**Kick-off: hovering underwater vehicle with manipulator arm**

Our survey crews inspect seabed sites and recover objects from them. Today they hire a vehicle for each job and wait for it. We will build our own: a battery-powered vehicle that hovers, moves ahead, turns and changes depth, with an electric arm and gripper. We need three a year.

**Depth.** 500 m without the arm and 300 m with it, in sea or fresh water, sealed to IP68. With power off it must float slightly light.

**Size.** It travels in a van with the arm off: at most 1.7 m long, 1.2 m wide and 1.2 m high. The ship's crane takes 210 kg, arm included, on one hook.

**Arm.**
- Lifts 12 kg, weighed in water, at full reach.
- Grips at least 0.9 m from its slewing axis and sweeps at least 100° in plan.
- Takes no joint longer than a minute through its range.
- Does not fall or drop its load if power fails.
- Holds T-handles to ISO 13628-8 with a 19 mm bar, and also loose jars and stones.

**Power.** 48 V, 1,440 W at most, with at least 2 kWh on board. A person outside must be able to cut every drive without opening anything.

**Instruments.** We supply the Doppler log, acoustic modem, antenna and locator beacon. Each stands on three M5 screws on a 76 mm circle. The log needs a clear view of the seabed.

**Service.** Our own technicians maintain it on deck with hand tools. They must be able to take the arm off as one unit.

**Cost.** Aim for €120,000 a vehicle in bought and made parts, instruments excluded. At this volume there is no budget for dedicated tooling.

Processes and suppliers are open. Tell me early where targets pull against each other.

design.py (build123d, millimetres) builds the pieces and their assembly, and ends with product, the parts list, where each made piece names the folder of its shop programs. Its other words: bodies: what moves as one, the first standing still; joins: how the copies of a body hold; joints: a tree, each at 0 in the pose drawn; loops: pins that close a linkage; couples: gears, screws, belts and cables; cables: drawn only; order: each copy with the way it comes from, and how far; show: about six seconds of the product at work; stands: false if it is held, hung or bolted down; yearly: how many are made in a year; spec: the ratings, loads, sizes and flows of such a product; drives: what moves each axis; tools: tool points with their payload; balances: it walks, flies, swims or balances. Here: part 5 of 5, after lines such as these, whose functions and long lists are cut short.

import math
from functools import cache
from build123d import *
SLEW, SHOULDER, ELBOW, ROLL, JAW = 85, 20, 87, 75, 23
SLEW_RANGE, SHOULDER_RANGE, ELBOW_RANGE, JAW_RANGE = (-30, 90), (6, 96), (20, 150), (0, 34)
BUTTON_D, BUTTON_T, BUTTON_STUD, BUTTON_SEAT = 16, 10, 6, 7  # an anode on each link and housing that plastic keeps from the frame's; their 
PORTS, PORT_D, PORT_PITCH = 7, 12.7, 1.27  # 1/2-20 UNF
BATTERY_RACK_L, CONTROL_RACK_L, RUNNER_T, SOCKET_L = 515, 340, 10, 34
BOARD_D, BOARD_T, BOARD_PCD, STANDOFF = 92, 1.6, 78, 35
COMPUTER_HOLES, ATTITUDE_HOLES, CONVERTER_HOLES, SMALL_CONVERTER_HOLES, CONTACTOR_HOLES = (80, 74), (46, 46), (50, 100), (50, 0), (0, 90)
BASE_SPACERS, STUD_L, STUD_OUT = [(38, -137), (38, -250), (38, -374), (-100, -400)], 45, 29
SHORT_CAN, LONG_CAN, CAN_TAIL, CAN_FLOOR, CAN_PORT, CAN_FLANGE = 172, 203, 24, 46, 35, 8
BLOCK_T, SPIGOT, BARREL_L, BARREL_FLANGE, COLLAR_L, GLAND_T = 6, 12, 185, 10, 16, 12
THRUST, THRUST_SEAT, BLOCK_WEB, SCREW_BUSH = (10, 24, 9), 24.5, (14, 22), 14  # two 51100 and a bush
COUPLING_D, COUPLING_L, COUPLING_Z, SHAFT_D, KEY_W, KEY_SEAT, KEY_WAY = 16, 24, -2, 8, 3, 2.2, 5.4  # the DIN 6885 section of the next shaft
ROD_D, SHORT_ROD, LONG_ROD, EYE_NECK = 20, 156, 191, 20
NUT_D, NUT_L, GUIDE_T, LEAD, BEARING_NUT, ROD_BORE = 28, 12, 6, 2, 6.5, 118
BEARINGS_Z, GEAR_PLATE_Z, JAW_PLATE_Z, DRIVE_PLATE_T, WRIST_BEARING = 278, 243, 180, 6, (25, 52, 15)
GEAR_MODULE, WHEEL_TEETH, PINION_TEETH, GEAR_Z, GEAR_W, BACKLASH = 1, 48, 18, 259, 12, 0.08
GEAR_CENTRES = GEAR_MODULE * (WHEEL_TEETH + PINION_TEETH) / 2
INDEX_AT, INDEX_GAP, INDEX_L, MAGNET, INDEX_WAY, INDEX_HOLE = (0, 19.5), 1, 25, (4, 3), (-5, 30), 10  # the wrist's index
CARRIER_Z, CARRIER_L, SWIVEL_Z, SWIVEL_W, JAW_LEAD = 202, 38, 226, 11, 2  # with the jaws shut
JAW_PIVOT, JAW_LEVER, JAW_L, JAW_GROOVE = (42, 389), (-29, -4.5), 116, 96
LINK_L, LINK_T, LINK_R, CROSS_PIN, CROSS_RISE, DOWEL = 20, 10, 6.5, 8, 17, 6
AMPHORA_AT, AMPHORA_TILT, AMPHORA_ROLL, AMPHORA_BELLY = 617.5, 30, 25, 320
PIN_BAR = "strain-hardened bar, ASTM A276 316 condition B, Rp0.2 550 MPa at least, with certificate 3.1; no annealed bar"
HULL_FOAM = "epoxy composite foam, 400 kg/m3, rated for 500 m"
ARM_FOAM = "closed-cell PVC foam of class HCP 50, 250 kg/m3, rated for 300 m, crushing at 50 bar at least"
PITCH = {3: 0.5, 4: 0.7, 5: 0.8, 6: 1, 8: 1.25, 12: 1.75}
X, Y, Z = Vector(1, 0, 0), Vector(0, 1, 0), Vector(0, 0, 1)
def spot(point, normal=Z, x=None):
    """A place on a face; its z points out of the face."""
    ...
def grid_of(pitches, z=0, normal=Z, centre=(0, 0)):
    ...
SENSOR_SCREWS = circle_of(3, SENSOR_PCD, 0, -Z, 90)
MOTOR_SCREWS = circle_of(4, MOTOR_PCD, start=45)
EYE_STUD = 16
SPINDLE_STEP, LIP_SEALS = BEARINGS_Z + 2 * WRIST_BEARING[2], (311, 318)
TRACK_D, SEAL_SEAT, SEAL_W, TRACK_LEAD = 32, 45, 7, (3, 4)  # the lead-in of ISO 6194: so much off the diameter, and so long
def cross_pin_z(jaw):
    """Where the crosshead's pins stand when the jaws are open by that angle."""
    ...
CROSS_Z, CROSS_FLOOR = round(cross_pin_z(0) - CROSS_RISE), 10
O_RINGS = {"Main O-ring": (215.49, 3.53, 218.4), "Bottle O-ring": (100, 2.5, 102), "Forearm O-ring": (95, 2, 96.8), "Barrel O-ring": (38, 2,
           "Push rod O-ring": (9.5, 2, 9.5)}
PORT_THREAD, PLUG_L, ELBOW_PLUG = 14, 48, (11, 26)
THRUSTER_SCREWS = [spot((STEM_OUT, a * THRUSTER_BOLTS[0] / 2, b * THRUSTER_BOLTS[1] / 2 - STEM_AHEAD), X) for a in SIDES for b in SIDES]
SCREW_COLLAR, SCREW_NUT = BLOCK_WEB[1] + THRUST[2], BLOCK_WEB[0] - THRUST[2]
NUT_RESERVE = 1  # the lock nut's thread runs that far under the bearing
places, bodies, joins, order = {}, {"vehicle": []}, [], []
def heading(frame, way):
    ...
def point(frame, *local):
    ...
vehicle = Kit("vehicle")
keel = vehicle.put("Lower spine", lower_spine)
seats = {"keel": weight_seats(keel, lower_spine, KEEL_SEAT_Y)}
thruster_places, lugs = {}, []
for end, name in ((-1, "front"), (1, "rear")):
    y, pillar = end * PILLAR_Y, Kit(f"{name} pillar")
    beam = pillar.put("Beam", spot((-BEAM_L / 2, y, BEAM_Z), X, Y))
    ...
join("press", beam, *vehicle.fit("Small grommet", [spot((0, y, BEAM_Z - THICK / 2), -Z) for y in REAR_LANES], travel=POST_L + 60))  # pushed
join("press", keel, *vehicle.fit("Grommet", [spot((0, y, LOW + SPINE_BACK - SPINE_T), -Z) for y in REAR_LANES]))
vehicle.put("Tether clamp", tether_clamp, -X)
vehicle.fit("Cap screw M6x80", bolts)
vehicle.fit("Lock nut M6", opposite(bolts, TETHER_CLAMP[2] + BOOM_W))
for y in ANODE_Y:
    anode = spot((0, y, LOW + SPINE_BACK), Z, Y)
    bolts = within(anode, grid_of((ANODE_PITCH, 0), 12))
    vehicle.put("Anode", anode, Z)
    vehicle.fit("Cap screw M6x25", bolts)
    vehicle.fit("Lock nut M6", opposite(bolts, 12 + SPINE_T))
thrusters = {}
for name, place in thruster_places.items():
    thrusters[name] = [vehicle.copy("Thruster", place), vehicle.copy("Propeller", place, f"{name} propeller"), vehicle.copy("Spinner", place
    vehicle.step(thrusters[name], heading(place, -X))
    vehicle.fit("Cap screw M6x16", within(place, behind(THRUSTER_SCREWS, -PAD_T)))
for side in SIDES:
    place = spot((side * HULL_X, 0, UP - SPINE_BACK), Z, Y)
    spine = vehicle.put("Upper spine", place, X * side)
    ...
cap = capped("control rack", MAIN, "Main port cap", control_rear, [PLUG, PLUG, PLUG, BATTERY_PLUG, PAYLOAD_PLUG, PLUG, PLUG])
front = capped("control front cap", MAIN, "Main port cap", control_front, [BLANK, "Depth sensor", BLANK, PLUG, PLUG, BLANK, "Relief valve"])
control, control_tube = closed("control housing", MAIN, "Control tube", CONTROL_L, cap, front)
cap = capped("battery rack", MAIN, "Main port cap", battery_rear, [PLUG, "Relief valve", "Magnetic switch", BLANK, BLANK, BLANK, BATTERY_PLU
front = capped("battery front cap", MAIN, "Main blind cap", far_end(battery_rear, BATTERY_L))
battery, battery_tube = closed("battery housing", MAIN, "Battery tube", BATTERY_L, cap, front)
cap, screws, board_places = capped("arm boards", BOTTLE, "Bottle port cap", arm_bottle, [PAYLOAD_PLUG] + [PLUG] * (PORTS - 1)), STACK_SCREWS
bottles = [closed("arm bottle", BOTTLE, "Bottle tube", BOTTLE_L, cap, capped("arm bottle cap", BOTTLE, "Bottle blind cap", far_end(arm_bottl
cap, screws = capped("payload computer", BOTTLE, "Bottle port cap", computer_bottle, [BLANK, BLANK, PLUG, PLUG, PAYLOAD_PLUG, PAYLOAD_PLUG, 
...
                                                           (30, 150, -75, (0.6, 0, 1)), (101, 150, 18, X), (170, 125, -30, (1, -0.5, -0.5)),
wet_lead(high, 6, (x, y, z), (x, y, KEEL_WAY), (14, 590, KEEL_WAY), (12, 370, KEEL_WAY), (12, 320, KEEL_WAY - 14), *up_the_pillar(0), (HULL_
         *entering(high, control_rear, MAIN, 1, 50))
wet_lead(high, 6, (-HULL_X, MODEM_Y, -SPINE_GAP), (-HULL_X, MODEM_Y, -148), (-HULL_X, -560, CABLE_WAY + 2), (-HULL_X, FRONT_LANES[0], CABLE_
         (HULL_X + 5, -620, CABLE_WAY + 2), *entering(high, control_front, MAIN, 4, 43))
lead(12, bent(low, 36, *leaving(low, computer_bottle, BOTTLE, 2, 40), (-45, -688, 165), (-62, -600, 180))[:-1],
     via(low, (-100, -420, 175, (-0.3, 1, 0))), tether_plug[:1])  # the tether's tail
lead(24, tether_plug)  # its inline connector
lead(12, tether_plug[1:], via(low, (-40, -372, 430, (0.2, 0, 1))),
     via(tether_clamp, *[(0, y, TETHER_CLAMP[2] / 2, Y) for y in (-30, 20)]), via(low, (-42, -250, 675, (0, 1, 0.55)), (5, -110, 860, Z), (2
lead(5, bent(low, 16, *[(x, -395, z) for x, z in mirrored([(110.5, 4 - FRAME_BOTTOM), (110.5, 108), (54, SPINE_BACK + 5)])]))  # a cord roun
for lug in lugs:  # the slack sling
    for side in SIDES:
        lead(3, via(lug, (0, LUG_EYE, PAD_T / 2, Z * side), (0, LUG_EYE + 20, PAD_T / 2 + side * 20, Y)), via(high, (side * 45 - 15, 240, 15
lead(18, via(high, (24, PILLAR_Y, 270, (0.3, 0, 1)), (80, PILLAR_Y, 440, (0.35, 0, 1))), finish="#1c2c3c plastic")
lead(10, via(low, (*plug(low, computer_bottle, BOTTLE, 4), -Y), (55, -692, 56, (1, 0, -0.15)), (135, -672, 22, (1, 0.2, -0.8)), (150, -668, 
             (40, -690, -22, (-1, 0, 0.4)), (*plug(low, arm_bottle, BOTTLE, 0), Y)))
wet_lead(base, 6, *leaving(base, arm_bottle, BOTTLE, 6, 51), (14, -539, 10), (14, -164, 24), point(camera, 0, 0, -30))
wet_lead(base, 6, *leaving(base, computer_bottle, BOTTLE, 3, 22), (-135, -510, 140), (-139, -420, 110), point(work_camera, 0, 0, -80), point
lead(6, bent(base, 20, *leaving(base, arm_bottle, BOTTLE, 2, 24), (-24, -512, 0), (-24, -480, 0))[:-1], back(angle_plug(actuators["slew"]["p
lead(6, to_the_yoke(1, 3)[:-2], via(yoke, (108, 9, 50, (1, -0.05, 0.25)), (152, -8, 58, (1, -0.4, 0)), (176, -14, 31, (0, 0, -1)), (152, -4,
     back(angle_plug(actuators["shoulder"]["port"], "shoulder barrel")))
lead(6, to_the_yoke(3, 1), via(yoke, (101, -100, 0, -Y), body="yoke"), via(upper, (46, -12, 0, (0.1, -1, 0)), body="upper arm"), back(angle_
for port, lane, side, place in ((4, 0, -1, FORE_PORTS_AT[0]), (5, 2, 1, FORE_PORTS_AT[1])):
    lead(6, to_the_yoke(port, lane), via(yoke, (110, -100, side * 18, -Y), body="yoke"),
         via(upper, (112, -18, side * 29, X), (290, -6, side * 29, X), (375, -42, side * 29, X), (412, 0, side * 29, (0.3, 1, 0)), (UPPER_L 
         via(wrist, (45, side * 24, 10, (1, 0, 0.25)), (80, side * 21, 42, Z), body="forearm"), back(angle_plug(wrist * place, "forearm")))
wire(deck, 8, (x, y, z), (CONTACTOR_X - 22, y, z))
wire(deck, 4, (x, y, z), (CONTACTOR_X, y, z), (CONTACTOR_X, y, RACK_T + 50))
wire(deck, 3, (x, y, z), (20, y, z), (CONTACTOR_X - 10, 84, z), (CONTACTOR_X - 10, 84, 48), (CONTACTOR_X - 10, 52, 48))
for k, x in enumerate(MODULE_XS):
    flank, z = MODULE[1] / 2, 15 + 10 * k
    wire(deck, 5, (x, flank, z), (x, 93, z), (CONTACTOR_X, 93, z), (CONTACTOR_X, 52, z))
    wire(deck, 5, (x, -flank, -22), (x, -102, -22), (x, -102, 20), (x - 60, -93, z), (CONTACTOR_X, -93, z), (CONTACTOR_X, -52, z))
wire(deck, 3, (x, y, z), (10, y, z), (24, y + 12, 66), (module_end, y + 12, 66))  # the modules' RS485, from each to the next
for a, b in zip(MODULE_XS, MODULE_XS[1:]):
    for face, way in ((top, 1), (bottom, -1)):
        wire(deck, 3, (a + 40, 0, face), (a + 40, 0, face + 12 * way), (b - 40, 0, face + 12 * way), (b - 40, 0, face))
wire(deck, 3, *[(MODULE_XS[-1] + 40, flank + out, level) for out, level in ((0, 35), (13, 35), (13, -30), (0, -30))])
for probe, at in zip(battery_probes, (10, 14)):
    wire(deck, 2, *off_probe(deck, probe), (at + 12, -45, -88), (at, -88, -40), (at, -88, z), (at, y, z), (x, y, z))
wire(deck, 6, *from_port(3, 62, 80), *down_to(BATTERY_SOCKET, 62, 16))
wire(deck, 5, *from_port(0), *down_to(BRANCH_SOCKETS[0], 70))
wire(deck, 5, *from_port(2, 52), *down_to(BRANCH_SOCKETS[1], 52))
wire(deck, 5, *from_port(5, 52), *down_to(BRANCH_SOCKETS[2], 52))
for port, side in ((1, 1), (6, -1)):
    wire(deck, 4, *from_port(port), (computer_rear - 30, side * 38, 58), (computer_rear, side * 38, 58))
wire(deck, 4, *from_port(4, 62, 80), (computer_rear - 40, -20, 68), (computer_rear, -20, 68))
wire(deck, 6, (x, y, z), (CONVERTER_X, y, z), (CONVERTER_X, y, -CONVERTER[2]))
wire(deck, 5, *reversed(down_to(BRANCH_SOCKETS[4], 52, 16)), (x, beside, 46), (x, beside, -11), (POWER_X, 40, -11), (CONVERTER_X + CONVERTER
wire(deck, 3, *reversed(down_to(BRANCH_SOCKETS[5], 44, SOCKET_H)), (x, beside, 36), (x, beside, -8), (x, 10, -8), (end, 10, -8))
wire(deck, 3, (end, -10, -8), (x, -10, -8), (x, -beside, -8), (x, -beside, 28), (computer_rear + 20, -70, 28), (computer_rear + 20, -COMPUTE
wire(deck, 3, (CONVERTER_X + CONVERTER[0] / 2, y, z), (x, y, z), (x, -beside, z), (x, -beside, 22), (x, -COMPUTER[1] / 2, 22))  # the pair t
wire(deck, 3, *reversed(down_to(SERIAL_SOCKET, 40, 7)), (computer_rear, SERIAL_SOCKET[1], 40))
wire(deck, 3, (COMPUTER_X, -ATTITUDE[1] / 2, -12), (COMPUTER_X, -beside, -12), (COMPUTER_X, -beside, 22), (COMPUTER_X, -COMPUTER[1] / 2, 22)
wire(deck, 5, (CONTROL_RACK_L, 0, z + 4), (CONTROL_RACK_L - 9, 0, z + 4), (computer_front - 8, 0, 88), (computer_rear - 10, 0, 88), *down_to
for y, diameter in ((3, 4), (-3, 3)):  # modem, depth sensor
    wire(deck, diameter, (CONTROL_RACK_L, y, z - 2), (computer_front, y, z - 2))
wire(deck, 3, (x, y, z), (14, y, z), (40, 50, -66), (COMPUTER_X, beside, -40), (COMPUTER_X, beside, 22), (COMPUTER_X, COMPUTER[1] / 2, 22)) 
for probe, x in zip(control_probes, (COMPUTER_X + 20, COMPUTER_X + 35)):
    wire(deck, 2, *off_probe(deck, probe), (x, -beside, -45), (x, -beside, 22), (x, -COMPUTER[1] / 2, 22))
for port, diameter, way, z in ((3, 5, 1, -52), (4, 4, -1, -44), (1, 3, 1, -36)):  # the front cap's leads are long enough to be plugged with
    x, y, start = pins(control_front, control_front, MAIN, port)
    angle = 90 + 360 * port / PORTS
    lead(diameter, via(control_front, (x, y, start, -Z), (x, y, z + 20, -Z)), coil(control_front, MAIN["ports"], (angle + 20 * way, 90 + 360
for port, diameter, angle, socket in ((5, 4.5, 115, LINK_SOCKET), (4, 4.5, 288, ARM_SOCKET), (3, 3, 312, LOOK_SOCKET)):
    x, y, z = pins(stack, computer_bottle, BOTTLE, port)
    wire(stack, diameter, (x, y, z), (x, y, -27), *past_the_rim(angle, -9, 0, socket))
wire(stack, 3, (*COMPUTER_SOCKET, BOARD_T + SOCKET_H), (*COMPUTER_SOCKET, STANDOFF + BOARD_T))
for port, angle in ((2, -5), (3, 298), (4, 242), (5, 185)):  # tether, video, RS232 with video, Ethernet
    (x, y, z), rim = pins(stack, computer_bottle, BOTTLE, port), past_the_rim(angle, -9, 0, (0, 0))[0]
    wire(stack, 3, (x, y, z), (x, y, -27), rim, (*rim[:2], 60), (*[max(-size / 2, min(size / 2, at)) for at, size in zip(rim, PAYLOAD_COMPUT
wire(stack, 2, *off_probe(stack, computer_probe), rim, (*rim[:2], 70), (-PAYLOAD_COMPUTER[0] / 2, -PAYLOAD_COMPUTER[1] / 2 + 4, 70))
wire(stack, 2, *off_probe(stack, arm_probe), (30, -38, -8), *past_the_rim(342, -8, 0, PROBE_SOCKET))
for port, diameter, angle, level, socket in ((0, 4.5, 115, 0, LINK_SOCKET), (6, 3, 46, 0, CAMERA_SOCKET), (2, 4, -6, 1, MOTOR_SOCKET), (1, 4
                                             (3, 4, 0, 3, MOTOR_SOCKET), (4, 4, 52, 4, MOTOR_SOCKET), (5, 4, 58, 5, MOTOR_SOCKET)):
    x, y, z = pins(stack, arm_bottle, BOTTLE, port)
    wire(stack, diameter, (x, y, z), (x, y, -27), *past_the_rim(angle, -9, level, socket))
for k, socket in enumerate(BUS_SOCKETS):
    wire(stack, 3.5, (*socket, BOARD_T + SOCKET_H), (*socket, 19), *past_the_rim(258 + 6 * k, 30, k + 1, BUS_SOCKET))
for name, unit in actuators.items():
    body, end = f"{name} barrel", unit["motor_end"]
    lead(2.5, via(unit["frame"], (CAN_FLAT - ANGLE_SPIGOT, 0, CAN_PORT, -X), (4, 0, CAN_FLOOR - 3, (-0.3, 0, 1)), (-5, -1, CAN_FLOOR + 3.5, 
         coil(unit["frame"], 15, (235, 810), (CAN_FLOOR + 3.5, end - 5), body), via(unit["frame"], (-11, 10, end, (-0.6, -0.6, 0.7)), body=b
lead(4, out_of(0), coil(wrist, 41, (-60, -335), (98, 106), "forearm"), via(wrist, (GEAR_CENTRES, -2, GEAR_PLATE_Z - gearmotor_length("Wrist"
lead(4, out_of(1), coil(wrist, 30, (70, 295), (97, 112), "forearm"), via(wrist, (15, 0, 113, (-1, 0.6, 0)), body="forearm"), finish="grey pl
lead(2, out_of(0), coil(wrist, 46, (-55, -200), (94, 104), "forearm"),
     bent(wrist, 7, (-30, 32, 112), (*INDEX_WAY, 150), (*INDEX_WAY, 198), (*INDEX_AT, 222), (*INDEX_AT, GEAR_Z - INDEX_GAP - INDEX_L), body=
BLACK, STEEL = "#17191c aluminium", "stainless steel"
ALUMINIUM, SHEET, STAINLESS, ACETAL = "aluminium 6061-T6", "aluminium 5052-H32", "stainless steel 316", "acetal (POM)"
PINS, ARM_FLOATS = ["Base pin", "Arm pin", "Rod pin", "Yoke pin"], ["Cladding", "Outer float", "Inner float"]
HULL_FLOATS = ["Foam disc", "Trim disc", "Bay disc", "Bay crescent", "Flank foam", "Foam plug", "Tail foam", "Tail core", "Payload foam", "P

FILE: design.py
MADE = {
    (ALUMINIUM, "aluminium"): ["Post", "Wing", "Beam", "Boom", "Foot pad", "Beam pad", "Wing pad", "Boom pad", "Lifting lug", "Upper spine", "Lower spine", "Front frame", "Rear frame",
                               "Motor mount", "Bearing retainer", "Gear plate", "Jaw plate", "Short post", "Carrier"],
    (ALUMINIUM, "#4a5a66 aluminium"): ["Control tube", "Battery tube"],
    (ALUMINIUM, BLACK): ["Main port cap", "Main blind cap", "Bottle tube", "Bottle port cap", "Bottle blind cap", "Sensor shelf", "Top plate", "Bottom plate", "Base spacer", "Slew block",
                         "Port yoke cheek", "Starboard yoke cheek", "Port side plate", "Starboard side plate", "Cross tie", "Short can", "Long can", "Bearing block", "Barrel", "Gland",
                         "Port elbow cheek", "Starboard elbow cheek", "Forearm tube", "Forearm rear cap", "Forearm front cap", "Palm", "Palm cheek", "Jaw", "Finger", "Finger spacer", "Camera saddle",
                         "Camera bracket", "Base web"],
    (SHEET, "aluminium"): ["Battery rack", "Control rack", "Battery band"],
    (STAINLESS, STEEL): [*PINS, "Pin washer", "Short rod", "Long rod", "Rod eye", "Spindle", "Push rod", "Guide post", "Crosshead", "Trim weight"],
    ("alloy steel 42CrMo4", "steel"): ["Wrist wheel", "Wrist pinion", "Coupling"],
    ("phosphor bronze", "bronze"): ["Carrier ear", "Guide ring"],
    ("bronze CuAl10", "bronze"): ["Jaw link"],
    (ACETAL, "white plastic"): ["Cradle", "Strap", "Nose hoop", "Tail rib", "Keel rib", "Battery saddle", "Rack disc", "Foam spacer"],
    (ACETAL, "black plastic"): ["Base sleeve", "Long sleeve", "Short sleeve"],
    ("foam", "#f0f2ea plastic"): HULL_FLOATS,
    ("foam", "black plastic"): ARM_FLOATS,
    ("FR4", "green plastic"): ["Power board", "Payload board", "Master board", "Motor board"],
}
pieces = {name: {"folder": name.lower().replace(" ", "_"), "material": material, "finish": finish} for (material, finish), names in MADE.items() for name in names}
for stock, names in ((PIN_BAR, PINS), (HULL_FOAM, HULL_FLOATS), (ARM_FOAM, ARM_FLOATS)):
    for name in names:
        pieces[name]["stock"] = stock


def thread(size, spots, depth, male=False, pitch=None, start=0):
    return [{"male": male, "d": size, "pitch": pitch or PITCH[size], "from": point(s, 0, 0, -start), "to": point(s, 0, 0, -depth)} for s in spots]


def bought(name, finish, grams=None, material=None, threads=None, **more):
    entry = dict(bought=name, finish=finish, grams=grams, material=material, threads=threads, **more)
    return {key: value for key, value in entry.items() if value is not None}


for name, length in (("Short rod", SHORT_ROD), ("Long rod", LONG_ROD)):
    pieces[name]["threads"] = thread(12, [Pos(0, 0, length)], 19) + thread(16, [spot((0, 0, 0), -Z)], 12, pitch=1)
pieces["Rod eye"]["threads"] = thread(12, [Pos(0, 0, -EYE_NECK)], EYE_STUD, True, start=3)
pieces["Push rod"]["threads"] = thread(8, [Pos(0, 0, CROSS_Z + CROSS_FLOOR)], CROSS_FLOOR - 2, True)
pieces["Crosshead"]["threads"] = thread(8, [Pos(0, 0, CROSS_FLOOR)], CROSS_FLOOR)
# Screws are A4-80. Those without a lock nut, and the threads of rods, lead nuts and crosshead, are set with thread locker,
STANDARDS = {"Cap screw": "ISO4762", "Sunk screw": "ISO10642", "Button screw": "ISO7380", "Set screw": "ISO4026", "Lock nut": "ISO7040"}
pieces |= {name: bought(f"{STANDARDS[name.rpartition(' ')[0]]} {name.split()[-1]}", STEEL, material=STAINLESS) for name in places if name.rpartition(" ")[0] in STANDARDS and "M" in name.split()[-1]}
THRUSTER = "ducted thruster 48 V 300 W, brushless, magnetic coupling, driver inside"
ACTUATOR_MOTOR, SHOULDER_MOTOR, WRIST_MOTOR = (f"brushless servo motor 24 V 4 A 0.12 N m with Hall sensors and planetary gearhead {ratio}:1 for 8 N m" for ratio in (51, 66, 79))
JAW_DRIVE = "brushless servo motor 24 V 2 A 0.05 N m with Hall sensors, gearhead 51:1, thrust bearings and lead screw Tr10 x 2 with bronze nut"
LEAD_SCREW, THRUST_BEARING = "lead screw Tr12 x 2 with aluminium bronze nut", "thrust ball bearing 51100, 10 x 24 x 9"
WRIST_BEARINGS = "angular contact bearing 7205 B, 25 x 52 x 15, for pairing"
POWER_CONNECTOR = "dry-mate hybrid bulkhead connector 1/2-20 UNF for 500 m, 2 power pins of 35 A each and 4 signal pins, with face seal and plug"
SWIVEL_BEARING = "two-row angular contact bearing 30/8, 8 x 22 x 11"
PORT_MALE, MOTOR_TAPS, SENSOR_TAPS = thread(PORT_D, [Pos()], PORT_THREAD, True, PORT_PITCH), thread(3, MOTOR_SCREWS, 6), thread(5, SENSOR_SCREWS, 9)
unit_taps = lambda size, holes: thread(size, grid_of(holes, 0, -Z), 8)
pieces |= {
    "Thruster": bought(THRUSTER, "black plastic", 3900, threads=thread(6, THRUSTER_SCREWS, 10)),
    "Propeller": bought(THRUSTER, "black plastic", 330),
    "Spinner": bought(THRUSTER, "white plastic", 70),
    "Modem": bought("acoustic modem 24 V 10 W", "black plastic", 4800, threads=SENSOR_TAPS),
    "Antenna": bought("GPS and WiFi antenna 24 V 1 W, potted", "black plastic", 600, threads=SENSOR_TAPS),
    "Doppler log": bought("Doppler velocity log 1 MHz, 24 V 5 W", "black plastic", 1700, threads=SENSOR_TAPS),
    "Beacon": bought("acoustic locator beacon, self-contained", "black plastic", 1200, threads=SENSOR_TAPS),
    "Leak probe": bought("leak probe with two gold electrodes, lead and plug", "blue plastic", 2),
    "Camera": bought("underwater colour camera 24 V 2 W", "#22262a plastic", 350),
    "Anode": bought("zinc hull anode", "zinc", 210, "zinc"),
    "Button anode": bought("zinc button anode 16 x 10 with stud M5", "zinc", 14, "zinc", thread(5, [Pos()], BUTTON_STUD, True)),
    "Battery module": bought("lithium-ion battery module 48 V 370 Wh with protection, thermistor and RS485", "blue plastic", 2600),
    "Contactor": bought("contactor 48 V 50 A with main fuse 30 A and fuses for coil and charging", "black plastic", 450, threads=unit_taps(4, CONTACTOR_HOLES)),
    "Converter": bought("DC-DC converter 48 V to 24 V 600 W with enable input", "aluminium", 420, threads=unit_taps(3, CONVERTER_HOLES)),
    "Computer converter": bought("DC-DC converter 48 V to 24 V 60 W", "aluminium", 70, threads=unit_taps(3, SMALL_CONVERTER_HOLES)),
    "Rack socket": bought("keyed panel socket M16 x 1, 14 pins of 5 A, with plug", "black plastic", 30, threads=thread(16, [Pos()], RUNNER_T, True, 1)),
    "Computer": bought("PC/104 computer stack 24 V 15 W with Ethernet switch, serial ports, digital inputs and outputs", "#2c5a3a plastic", 700, threads=unit_taps(3, COMPUTER_HOLES)),
    "Attitude unit": bought("attitude and heading unit 5 V 1 W", "orange plastic", 60, threads=unit_taps(3, ATTITUDE_HOLES)),
    "Payload computer": bought("embedded computer 24 V 15 W with video and digital inputs", "#2c5a3a plastic", 500),
    "Connector": bought("wet-mate bulkhead connector 1/2-20 UNF, 12 pins, 30 A in all, with face seal and plug", "black rubber", 60, threads=PORT_MALE),
    "Battery connector": bought(f"{POWER_CONNECTOR}, coding A", "black rubber", 60, threads=PORT_MALE),
    "Payload connector": bought(f"{POWER_CONNECTOR}, coding B", "black rubber", 60, threads=PORT_MALE),
    "Angle connector": bought("right-angle bulkhead connector, 9 pins, with flange, O-ring, plug and keyed tail", "black rubber", 45),
    "Blanking plug": bought("blanking plug 1/2-20 UNF with face seal", STEEL, 20, STAINLESS, PORT_MALE),
    "Relief valve": bought("pressure relief valve 0.7 bar with vacuum port, 1/2-20 UNF", STEEL, 35, STAINLESS, PORT_MALE),
    "Depth sensor": bought("pressure sensor 50 bar 24 V, 1/2-20 UNF", STEEL, 90, STAINLESS, PORT_MALE),
    "Magnetic switch": bought("magnetic stop switch 48 V 1 A, 1/2-20 UNF", "red plastic", 50, threads=PORT_MALE),
    "Actuator gearmotor": bought(ACTUATOR_MOTOR, "steel", 460, threads=MOTOR_TAPS),
    "Actuator gearmotor shaft": bought(ACTUATOR_MOTOR, "steel", 15),
    "Shoulder gearmotor": bought(SHOULDER_MOTOR, "steel", 580, threads=MOTOR_TAPS),
    "Shoulder gearmotor shaft": bought(SHOULDER_MOTOR, "steel", 15),
    "Wrist gearmotor": bought(WRIST_MOTOR, "steel", 540, threads=MOTOR_TAPS),
    "Wrist gearmotor shaft": bought(WRIST_MOTOR, "steel", 20),
    "Jaw gearmotor": bought(JAW_DRIVE, "steel", 380, threads=MOTOR_TAPS),
    "Jaw screw": bought(JAW_DRIVE, "steel", 35),
    "Jaw nut": bought(JAW_DRIVE, "bronze", 60, threads=thread(16, [spot((0, 0, 0), -Z)], 11, True, 1)),
    "Lead screw": bought(LEAD_SCREW, "steel", 135, threads=thread(THRUST[0], [Pos(0, 0, SCREW_NUT)], SCREW_NUT - COUPLING_Z, True, 0.75, -NUT_RESERVE)),
    "Bearing nut": bought("self-locking bearing nut M10 x 0.75", "steel", 7, threads=thread(THRUST[0], [Pos(0, 0, BEARING_NUT)], BEARING_NUT, pitch=0.75)),
    "Lead nut": bought(LEAD_SCREW, "bronze", 60, threads=thread(16, [spot((0, 0, 0), -Z)], 16, True, 1)),
    "Key": bought(f"key steel DIN 6880 {KEY_W} x {KEY_W}, cut to {COUPLING_L}", "steel", 2, "steel C45"),
    "Screw bush": bought("sintered bronze bush 10 x 14 x 8", "bronze", 4, "sintered bronze"),
    "Thrust bearing outer": bought(THRUST_BEARING, "steel", 11),
    "Thrust bearing inner": bought(THRUST_BEARING, "steel", 9),
    "Wrist bearing outer": bought(WRIST_BEARINGS, "steel", 85),
    "Wrist bearing inner": bought(WRIST_BEARINGS, "steel", 45),
    "Wrist shim": bought("shim ring DIN 988 42 x 52, 0.1 to 0.6 thick, chosen to stand 0.1 proud of the seat", "steel", 0.6, "spring steel"),
    "Index magnet": bought(f"MAGNET {MAGNET[0]}x{MAGNET[1]}", "nickel"),
    "Index switch": bought("Hall switch 5 V, M5 x 25, with lead and plug", STEEL, 3, threads=thread(5, [Pos()], INDEX_L, True)),
    "Swivel bearing outer": bought(SWIVEL_BEARING, "steel", 14),
    "Swivel bearing inner": bought(SWIVEL_BEARING, "steel", 6),
    "Circlip": bought("circlip DIN 472 22 x 1", "blackened steel", 1, "spring steel", flexible=True),
    "Flanged bush": bought("flanged polymer plain bearing 16 x 18 x 10", "#55585a plastic", 1, ACETAL),
    "Guide bush": bought("polymer plain bearing 20 x 23 x 20", "#55585a plastic", 3, ACETAL),
    "Push rod bush": bought("polymer plain bearing 10 x 16 x 16", "#55585a plastic", 3, ACETAL),
    "Push rod wiper": bought("rod wiper 10 x 16 x 4", "black rubber", 1, "rubber NBR"),
    "Grommet": bought("cable grommet 21 x 24 x 13", "black rubber", 3, "rubber NBR"),
    "Small grommet": bought("cable grommet 21 x 24 x 4", "black rubber", 1, "rubber NBR"),
    "Wire grommet": bought("cable grommet 7 x 10 x 6", "black rubber", 0.5, "rubber NBR"),
    "Pinion bush": bought("sintered bronze bush 8 x 10 x 8", "bronze", 2, "sintered bronze"),
    "Boom plug": bought("ribbed tube insert 60 x 40 with cable hole", "black plastic", 12, "HDPE"),
    "Tether clamp": bought("clamp DIN 3015 group 1a for 12 mm, two halves", "black plastic", 22, "PP"),
    "Lead cleat": bought("clamp for four leads of 6 mm, two halves", "black plastic", 10, "PP"),
    "Wiper": bought("rod wiper 20 x 28 x 4", "black rubber", 2, "rubber NBR"),
    "Lip seal": bought(f"high-pressure rotary lip seal {TRACK_D} x {SEAL_SEAT} x {SEAL_W}, 35 bar, spring-loaded", "black rubber", 8, "rubber NBR"),
    "Standoff": bought("hexagon standoff M3 x 35, male and female", "brass", 7, threads=thread(3, [Pos()], 6, True) + thread(3, [Pos(0, 0, STANDOFF)], 7)),
    "Short standoff": bought("hexagon standoff M3 x 10, male and female", "brass", 2, threads=thread(3, [Pos()], 6, True) + thread(3, [Pos(0, 0, 10)], 7)),
    "Broad washer M8": bought("washer DIN 9021 M8", STEEL, 6, STAINLESS),
    "Broad washer M6": bought("washer DIN 9021 M6", STEEL, 3, STAINLESS),
    "Clinch nut": bought("CLINCH M6", STEEL, material=STAINLESS),
    **{f"Washer M{size}": bought(f"ISO7089 M{size}", STEEL, material=STAINLESS) for size in (5, 8)},
    "Cable tie": bought("cable tie 7.6 x 760", "black plastic", 7, "PA6", flexible=True),
    "Amphora": bought("amphora replica", "#3a3632 paint", 3500, "ceramic", prop=True),
    **{name: bought(f"ROD M8x{length}", STEEL, material=STAINLESS) for name, length in (*TIE_RODS.items(), ("Base stud", STUD_L))},
    "Module stud": bought("ROD M6x165", STEEL, material=STAINLESS),
    **{f"Dowel {size}": bought(f"ISO2338 {size}", STEEL, material=STAINLESS) for size in ("4x12", "6x70")},
    **{name: bought(f"ORING {bore}x{cord}", "black rubber", material="rubber NBR") for name, (bore, cord, _) in O_RINGS.items()},
}


def hinge(name, on, moves, frame, axis=Z, at=(0, 0, 0), **more):
    return {"name": name, "type": "hinge", "on": on, "moves": moves, "at": point(frame, *at), "axis": heading(frame, axis), **more}


def slide(name, on, moves, frame, at=0, **more):
    return {"name": name, "type": "slide", "on": on, "moves": moves, "at": point(frame, 0, 0, at), "axis": heading(frame, Z), **more}


def from_pose(limits, pose):
    return [limit - pose for limit in limits]

joints = [
    hinge("slew", "vehicle", "yoke", slew, range=from_pose(SLEW_RANGE, SLEW)),
    hinge("shoulder", "yoke", "upper arm", upper, -Z, range=from_pose(SHOULDER_RANGE, SHOULDER)),
    hinge("elbow", "upper arm", "forearm", fore, -Z, range=from_pose(ELBOW_RANGE, ELBOW)),
    hinge("wrist", "forearm", "hand", wrist, at=(0, 0, SPINDLE_STEP)),
    hinge("wrist motor", "forearm", "pinion", wrist, at=(GEAR_CENTRES, 0, GEAR_PLATE_Z)),
    hinge("jaw", "hand", "first jaw", jaw_frames["first"][1], -Z, range=from_pose(JAW_RANGE, JAW)),
    hinge("second jaw", "hand", "second jaw", jaw_frames["second"][1], -Z),
    slide("push rod", "hand", "push rod", wrist, SPINDLE_STEP),
    slide("carrier", "forearm", "carrier", wrist, CARRIER_Z),
    hinge("jaw motor", "forearm", "jaw screw", wrist, at=(0, 0, JAW_PLATE_Z)),
    slide("amphora", "hand", "amphora", wrist, AMPHORA_AT, range=[0, 200], loose=True, after={"jaw": JAW_RANGE[1] - JAW}),
    *[hinge(f"{name} thruster", "vehicle", f"{name} propeller", place) for name, place in thruster_places.items()],
]
loops = [{"between": ["carrier", "push rod"], "at": point(wrist, 0, 0, SWIVEL_Z + STROKE + SWIVEL_W / 2), "axis": heading(wrist, Z)}]
couples = [{"follows": "wrist motor", "drive": "wrist", "ratio": -WHEEL_TEETH / PINION_TEETH, "between": [pinion, wheel]},
           {"follows": "jaw motor", "drive": "carrier", "ratio": -360 / JAW_LEAD, "between": [jaw_motor[1], jaw_nut], "unit": True}]
for name, (flank, frame) in jaw_frames.items():
    joints.append(hinge(f"{name} link", f"{name} jaw", f"{name} link", frame, at=(*JAW_LEVER, 0)))
    loops.append({"between": [f"{name} link", "push rod"], "at": point(flank, CROSS_PIN, 0, cross_pin_z(JAW)), "axis": heading(flank, Y)})
for name, fixed, moved in (("slew", "vehicle", "yoke"), ("shoulder", "yoke", "upper arm"), ("elbow", "upper arm", "forearm")):
    frame = actuators[name]["frame"]
    joints += [hinge(f"{name} tail", fixed, f"{name} barrel", frame, Y), slide(f"{name} stroke", f"{name} barrel", f"{name} rod", frame, SHORT_CAN + BARREL_L),
               hinge(f"{name} motor", f"{name} barrel", f"{name} screw", frame, at=(0, 0, SHORT_CAN))]
    loops.append({"between": [f"{name} rod", moved], "at": point(frame, 0, 0, actuators[name]["length"]), "axis": heading(frame, Y)})
    couples.append({"follows": f"{name} motor", "drive": f"{name} stroke", "ratio": -360 / LEAD, "between": actuators[name]["unit"], "unit": True})

product = {
    "name": "Girona 500 underwater vehicle with light-weight ARM 5E",
    "yearly": 3,
    "pieces": pieces,
    "bodies": bodies,
    "joins": joins,
    "joints": joints,
    "loops": loops,
    "couples": couples,
    # A motor gives 0.12 N m at 4 A, and takes 5 A at most. With 70 % for the gearhead and 35 % for the lead screw, the linear
    # actuators push 4.7 kN (51:1) and 6.1 kN (66:1); each torque below lies within that force on the shortest lever of the
    # joint's range, and each speed within 6,500 rpm on the longest. The jaw's motor pulls 2.2 kN at 2 A (2.5 A at most), which
    # gives 310 N at each jaw's groove; its torque is that of both jaws. The screws' lead angles are 3.3 and 4 degrees, against
    # 6 of friction, so pose and grip hold without current.
    "drives": [
        {"joint": "slew", "by": actuators["slew"]["drive"], "rated": 110, "peak": 138, "speed": 4},
        {"joint": "shoulder", "by": actuators["shoulder"]["drive"], "rated": 260, "peak": 325, "speed": 2.5},
        {"joint": "elbow", "by": actuators["elbow"]["drive"], "rated": 100, "peak": 125, "speed": 4},
        {"joint": "wrist", "by": wrist_motor, "rated": 16, "peak": 20, "speed": 150},
        {"joint": "jaw", "by": jaw_motor, "rated": 60, "peak": 73, "speed": 9},
        *[{"joint": f"{name} thruster", "by": copies[:2], "rated": 2.5, "peak": 3.5, "speed": 5760} for name, copies in thrusters.items()],
    ],
    "tools": [{"on": "Palm-1", "at": point(wrist, 0, 0, JAW_PIVOT[1] + JAW_GROOVE), "payload_kg": 12}],
    "balances": True,  # it swims
    "stands": False,  # out of the water it hangs by its lifting lugs
    "cables": cables,
    "order": order,
    "show": [
        {"move": {"elbow": 35, "front heave thruster": 720, "rear heave thruster": 720}, "seconds": 1.5},
        {"move": {"slew": -70, "shoulder": 20, "elbow": 55, "starboard surge thruster": 1080, "port surge thruster": -1080}, "seconds": 2},
        {"move": {"wrist": 180, "front heave thruster": 1440, "rear heave thruster": 1440}, "seconds": 1},
        {"move": {"slew": 0, "shoulder": 0, "elbow": 0, "wrist": 0}, "seconds": 2},
        {"move": {"jaw": 10}, "seconds": 0.7},
    ],
    # The hulls are built for 500 m and the arm for 300 m, which is the limit while it is fitted.
    "spec": {"grams": 169000, "volts": 48, "watts": 1440, "ip": 68},
}
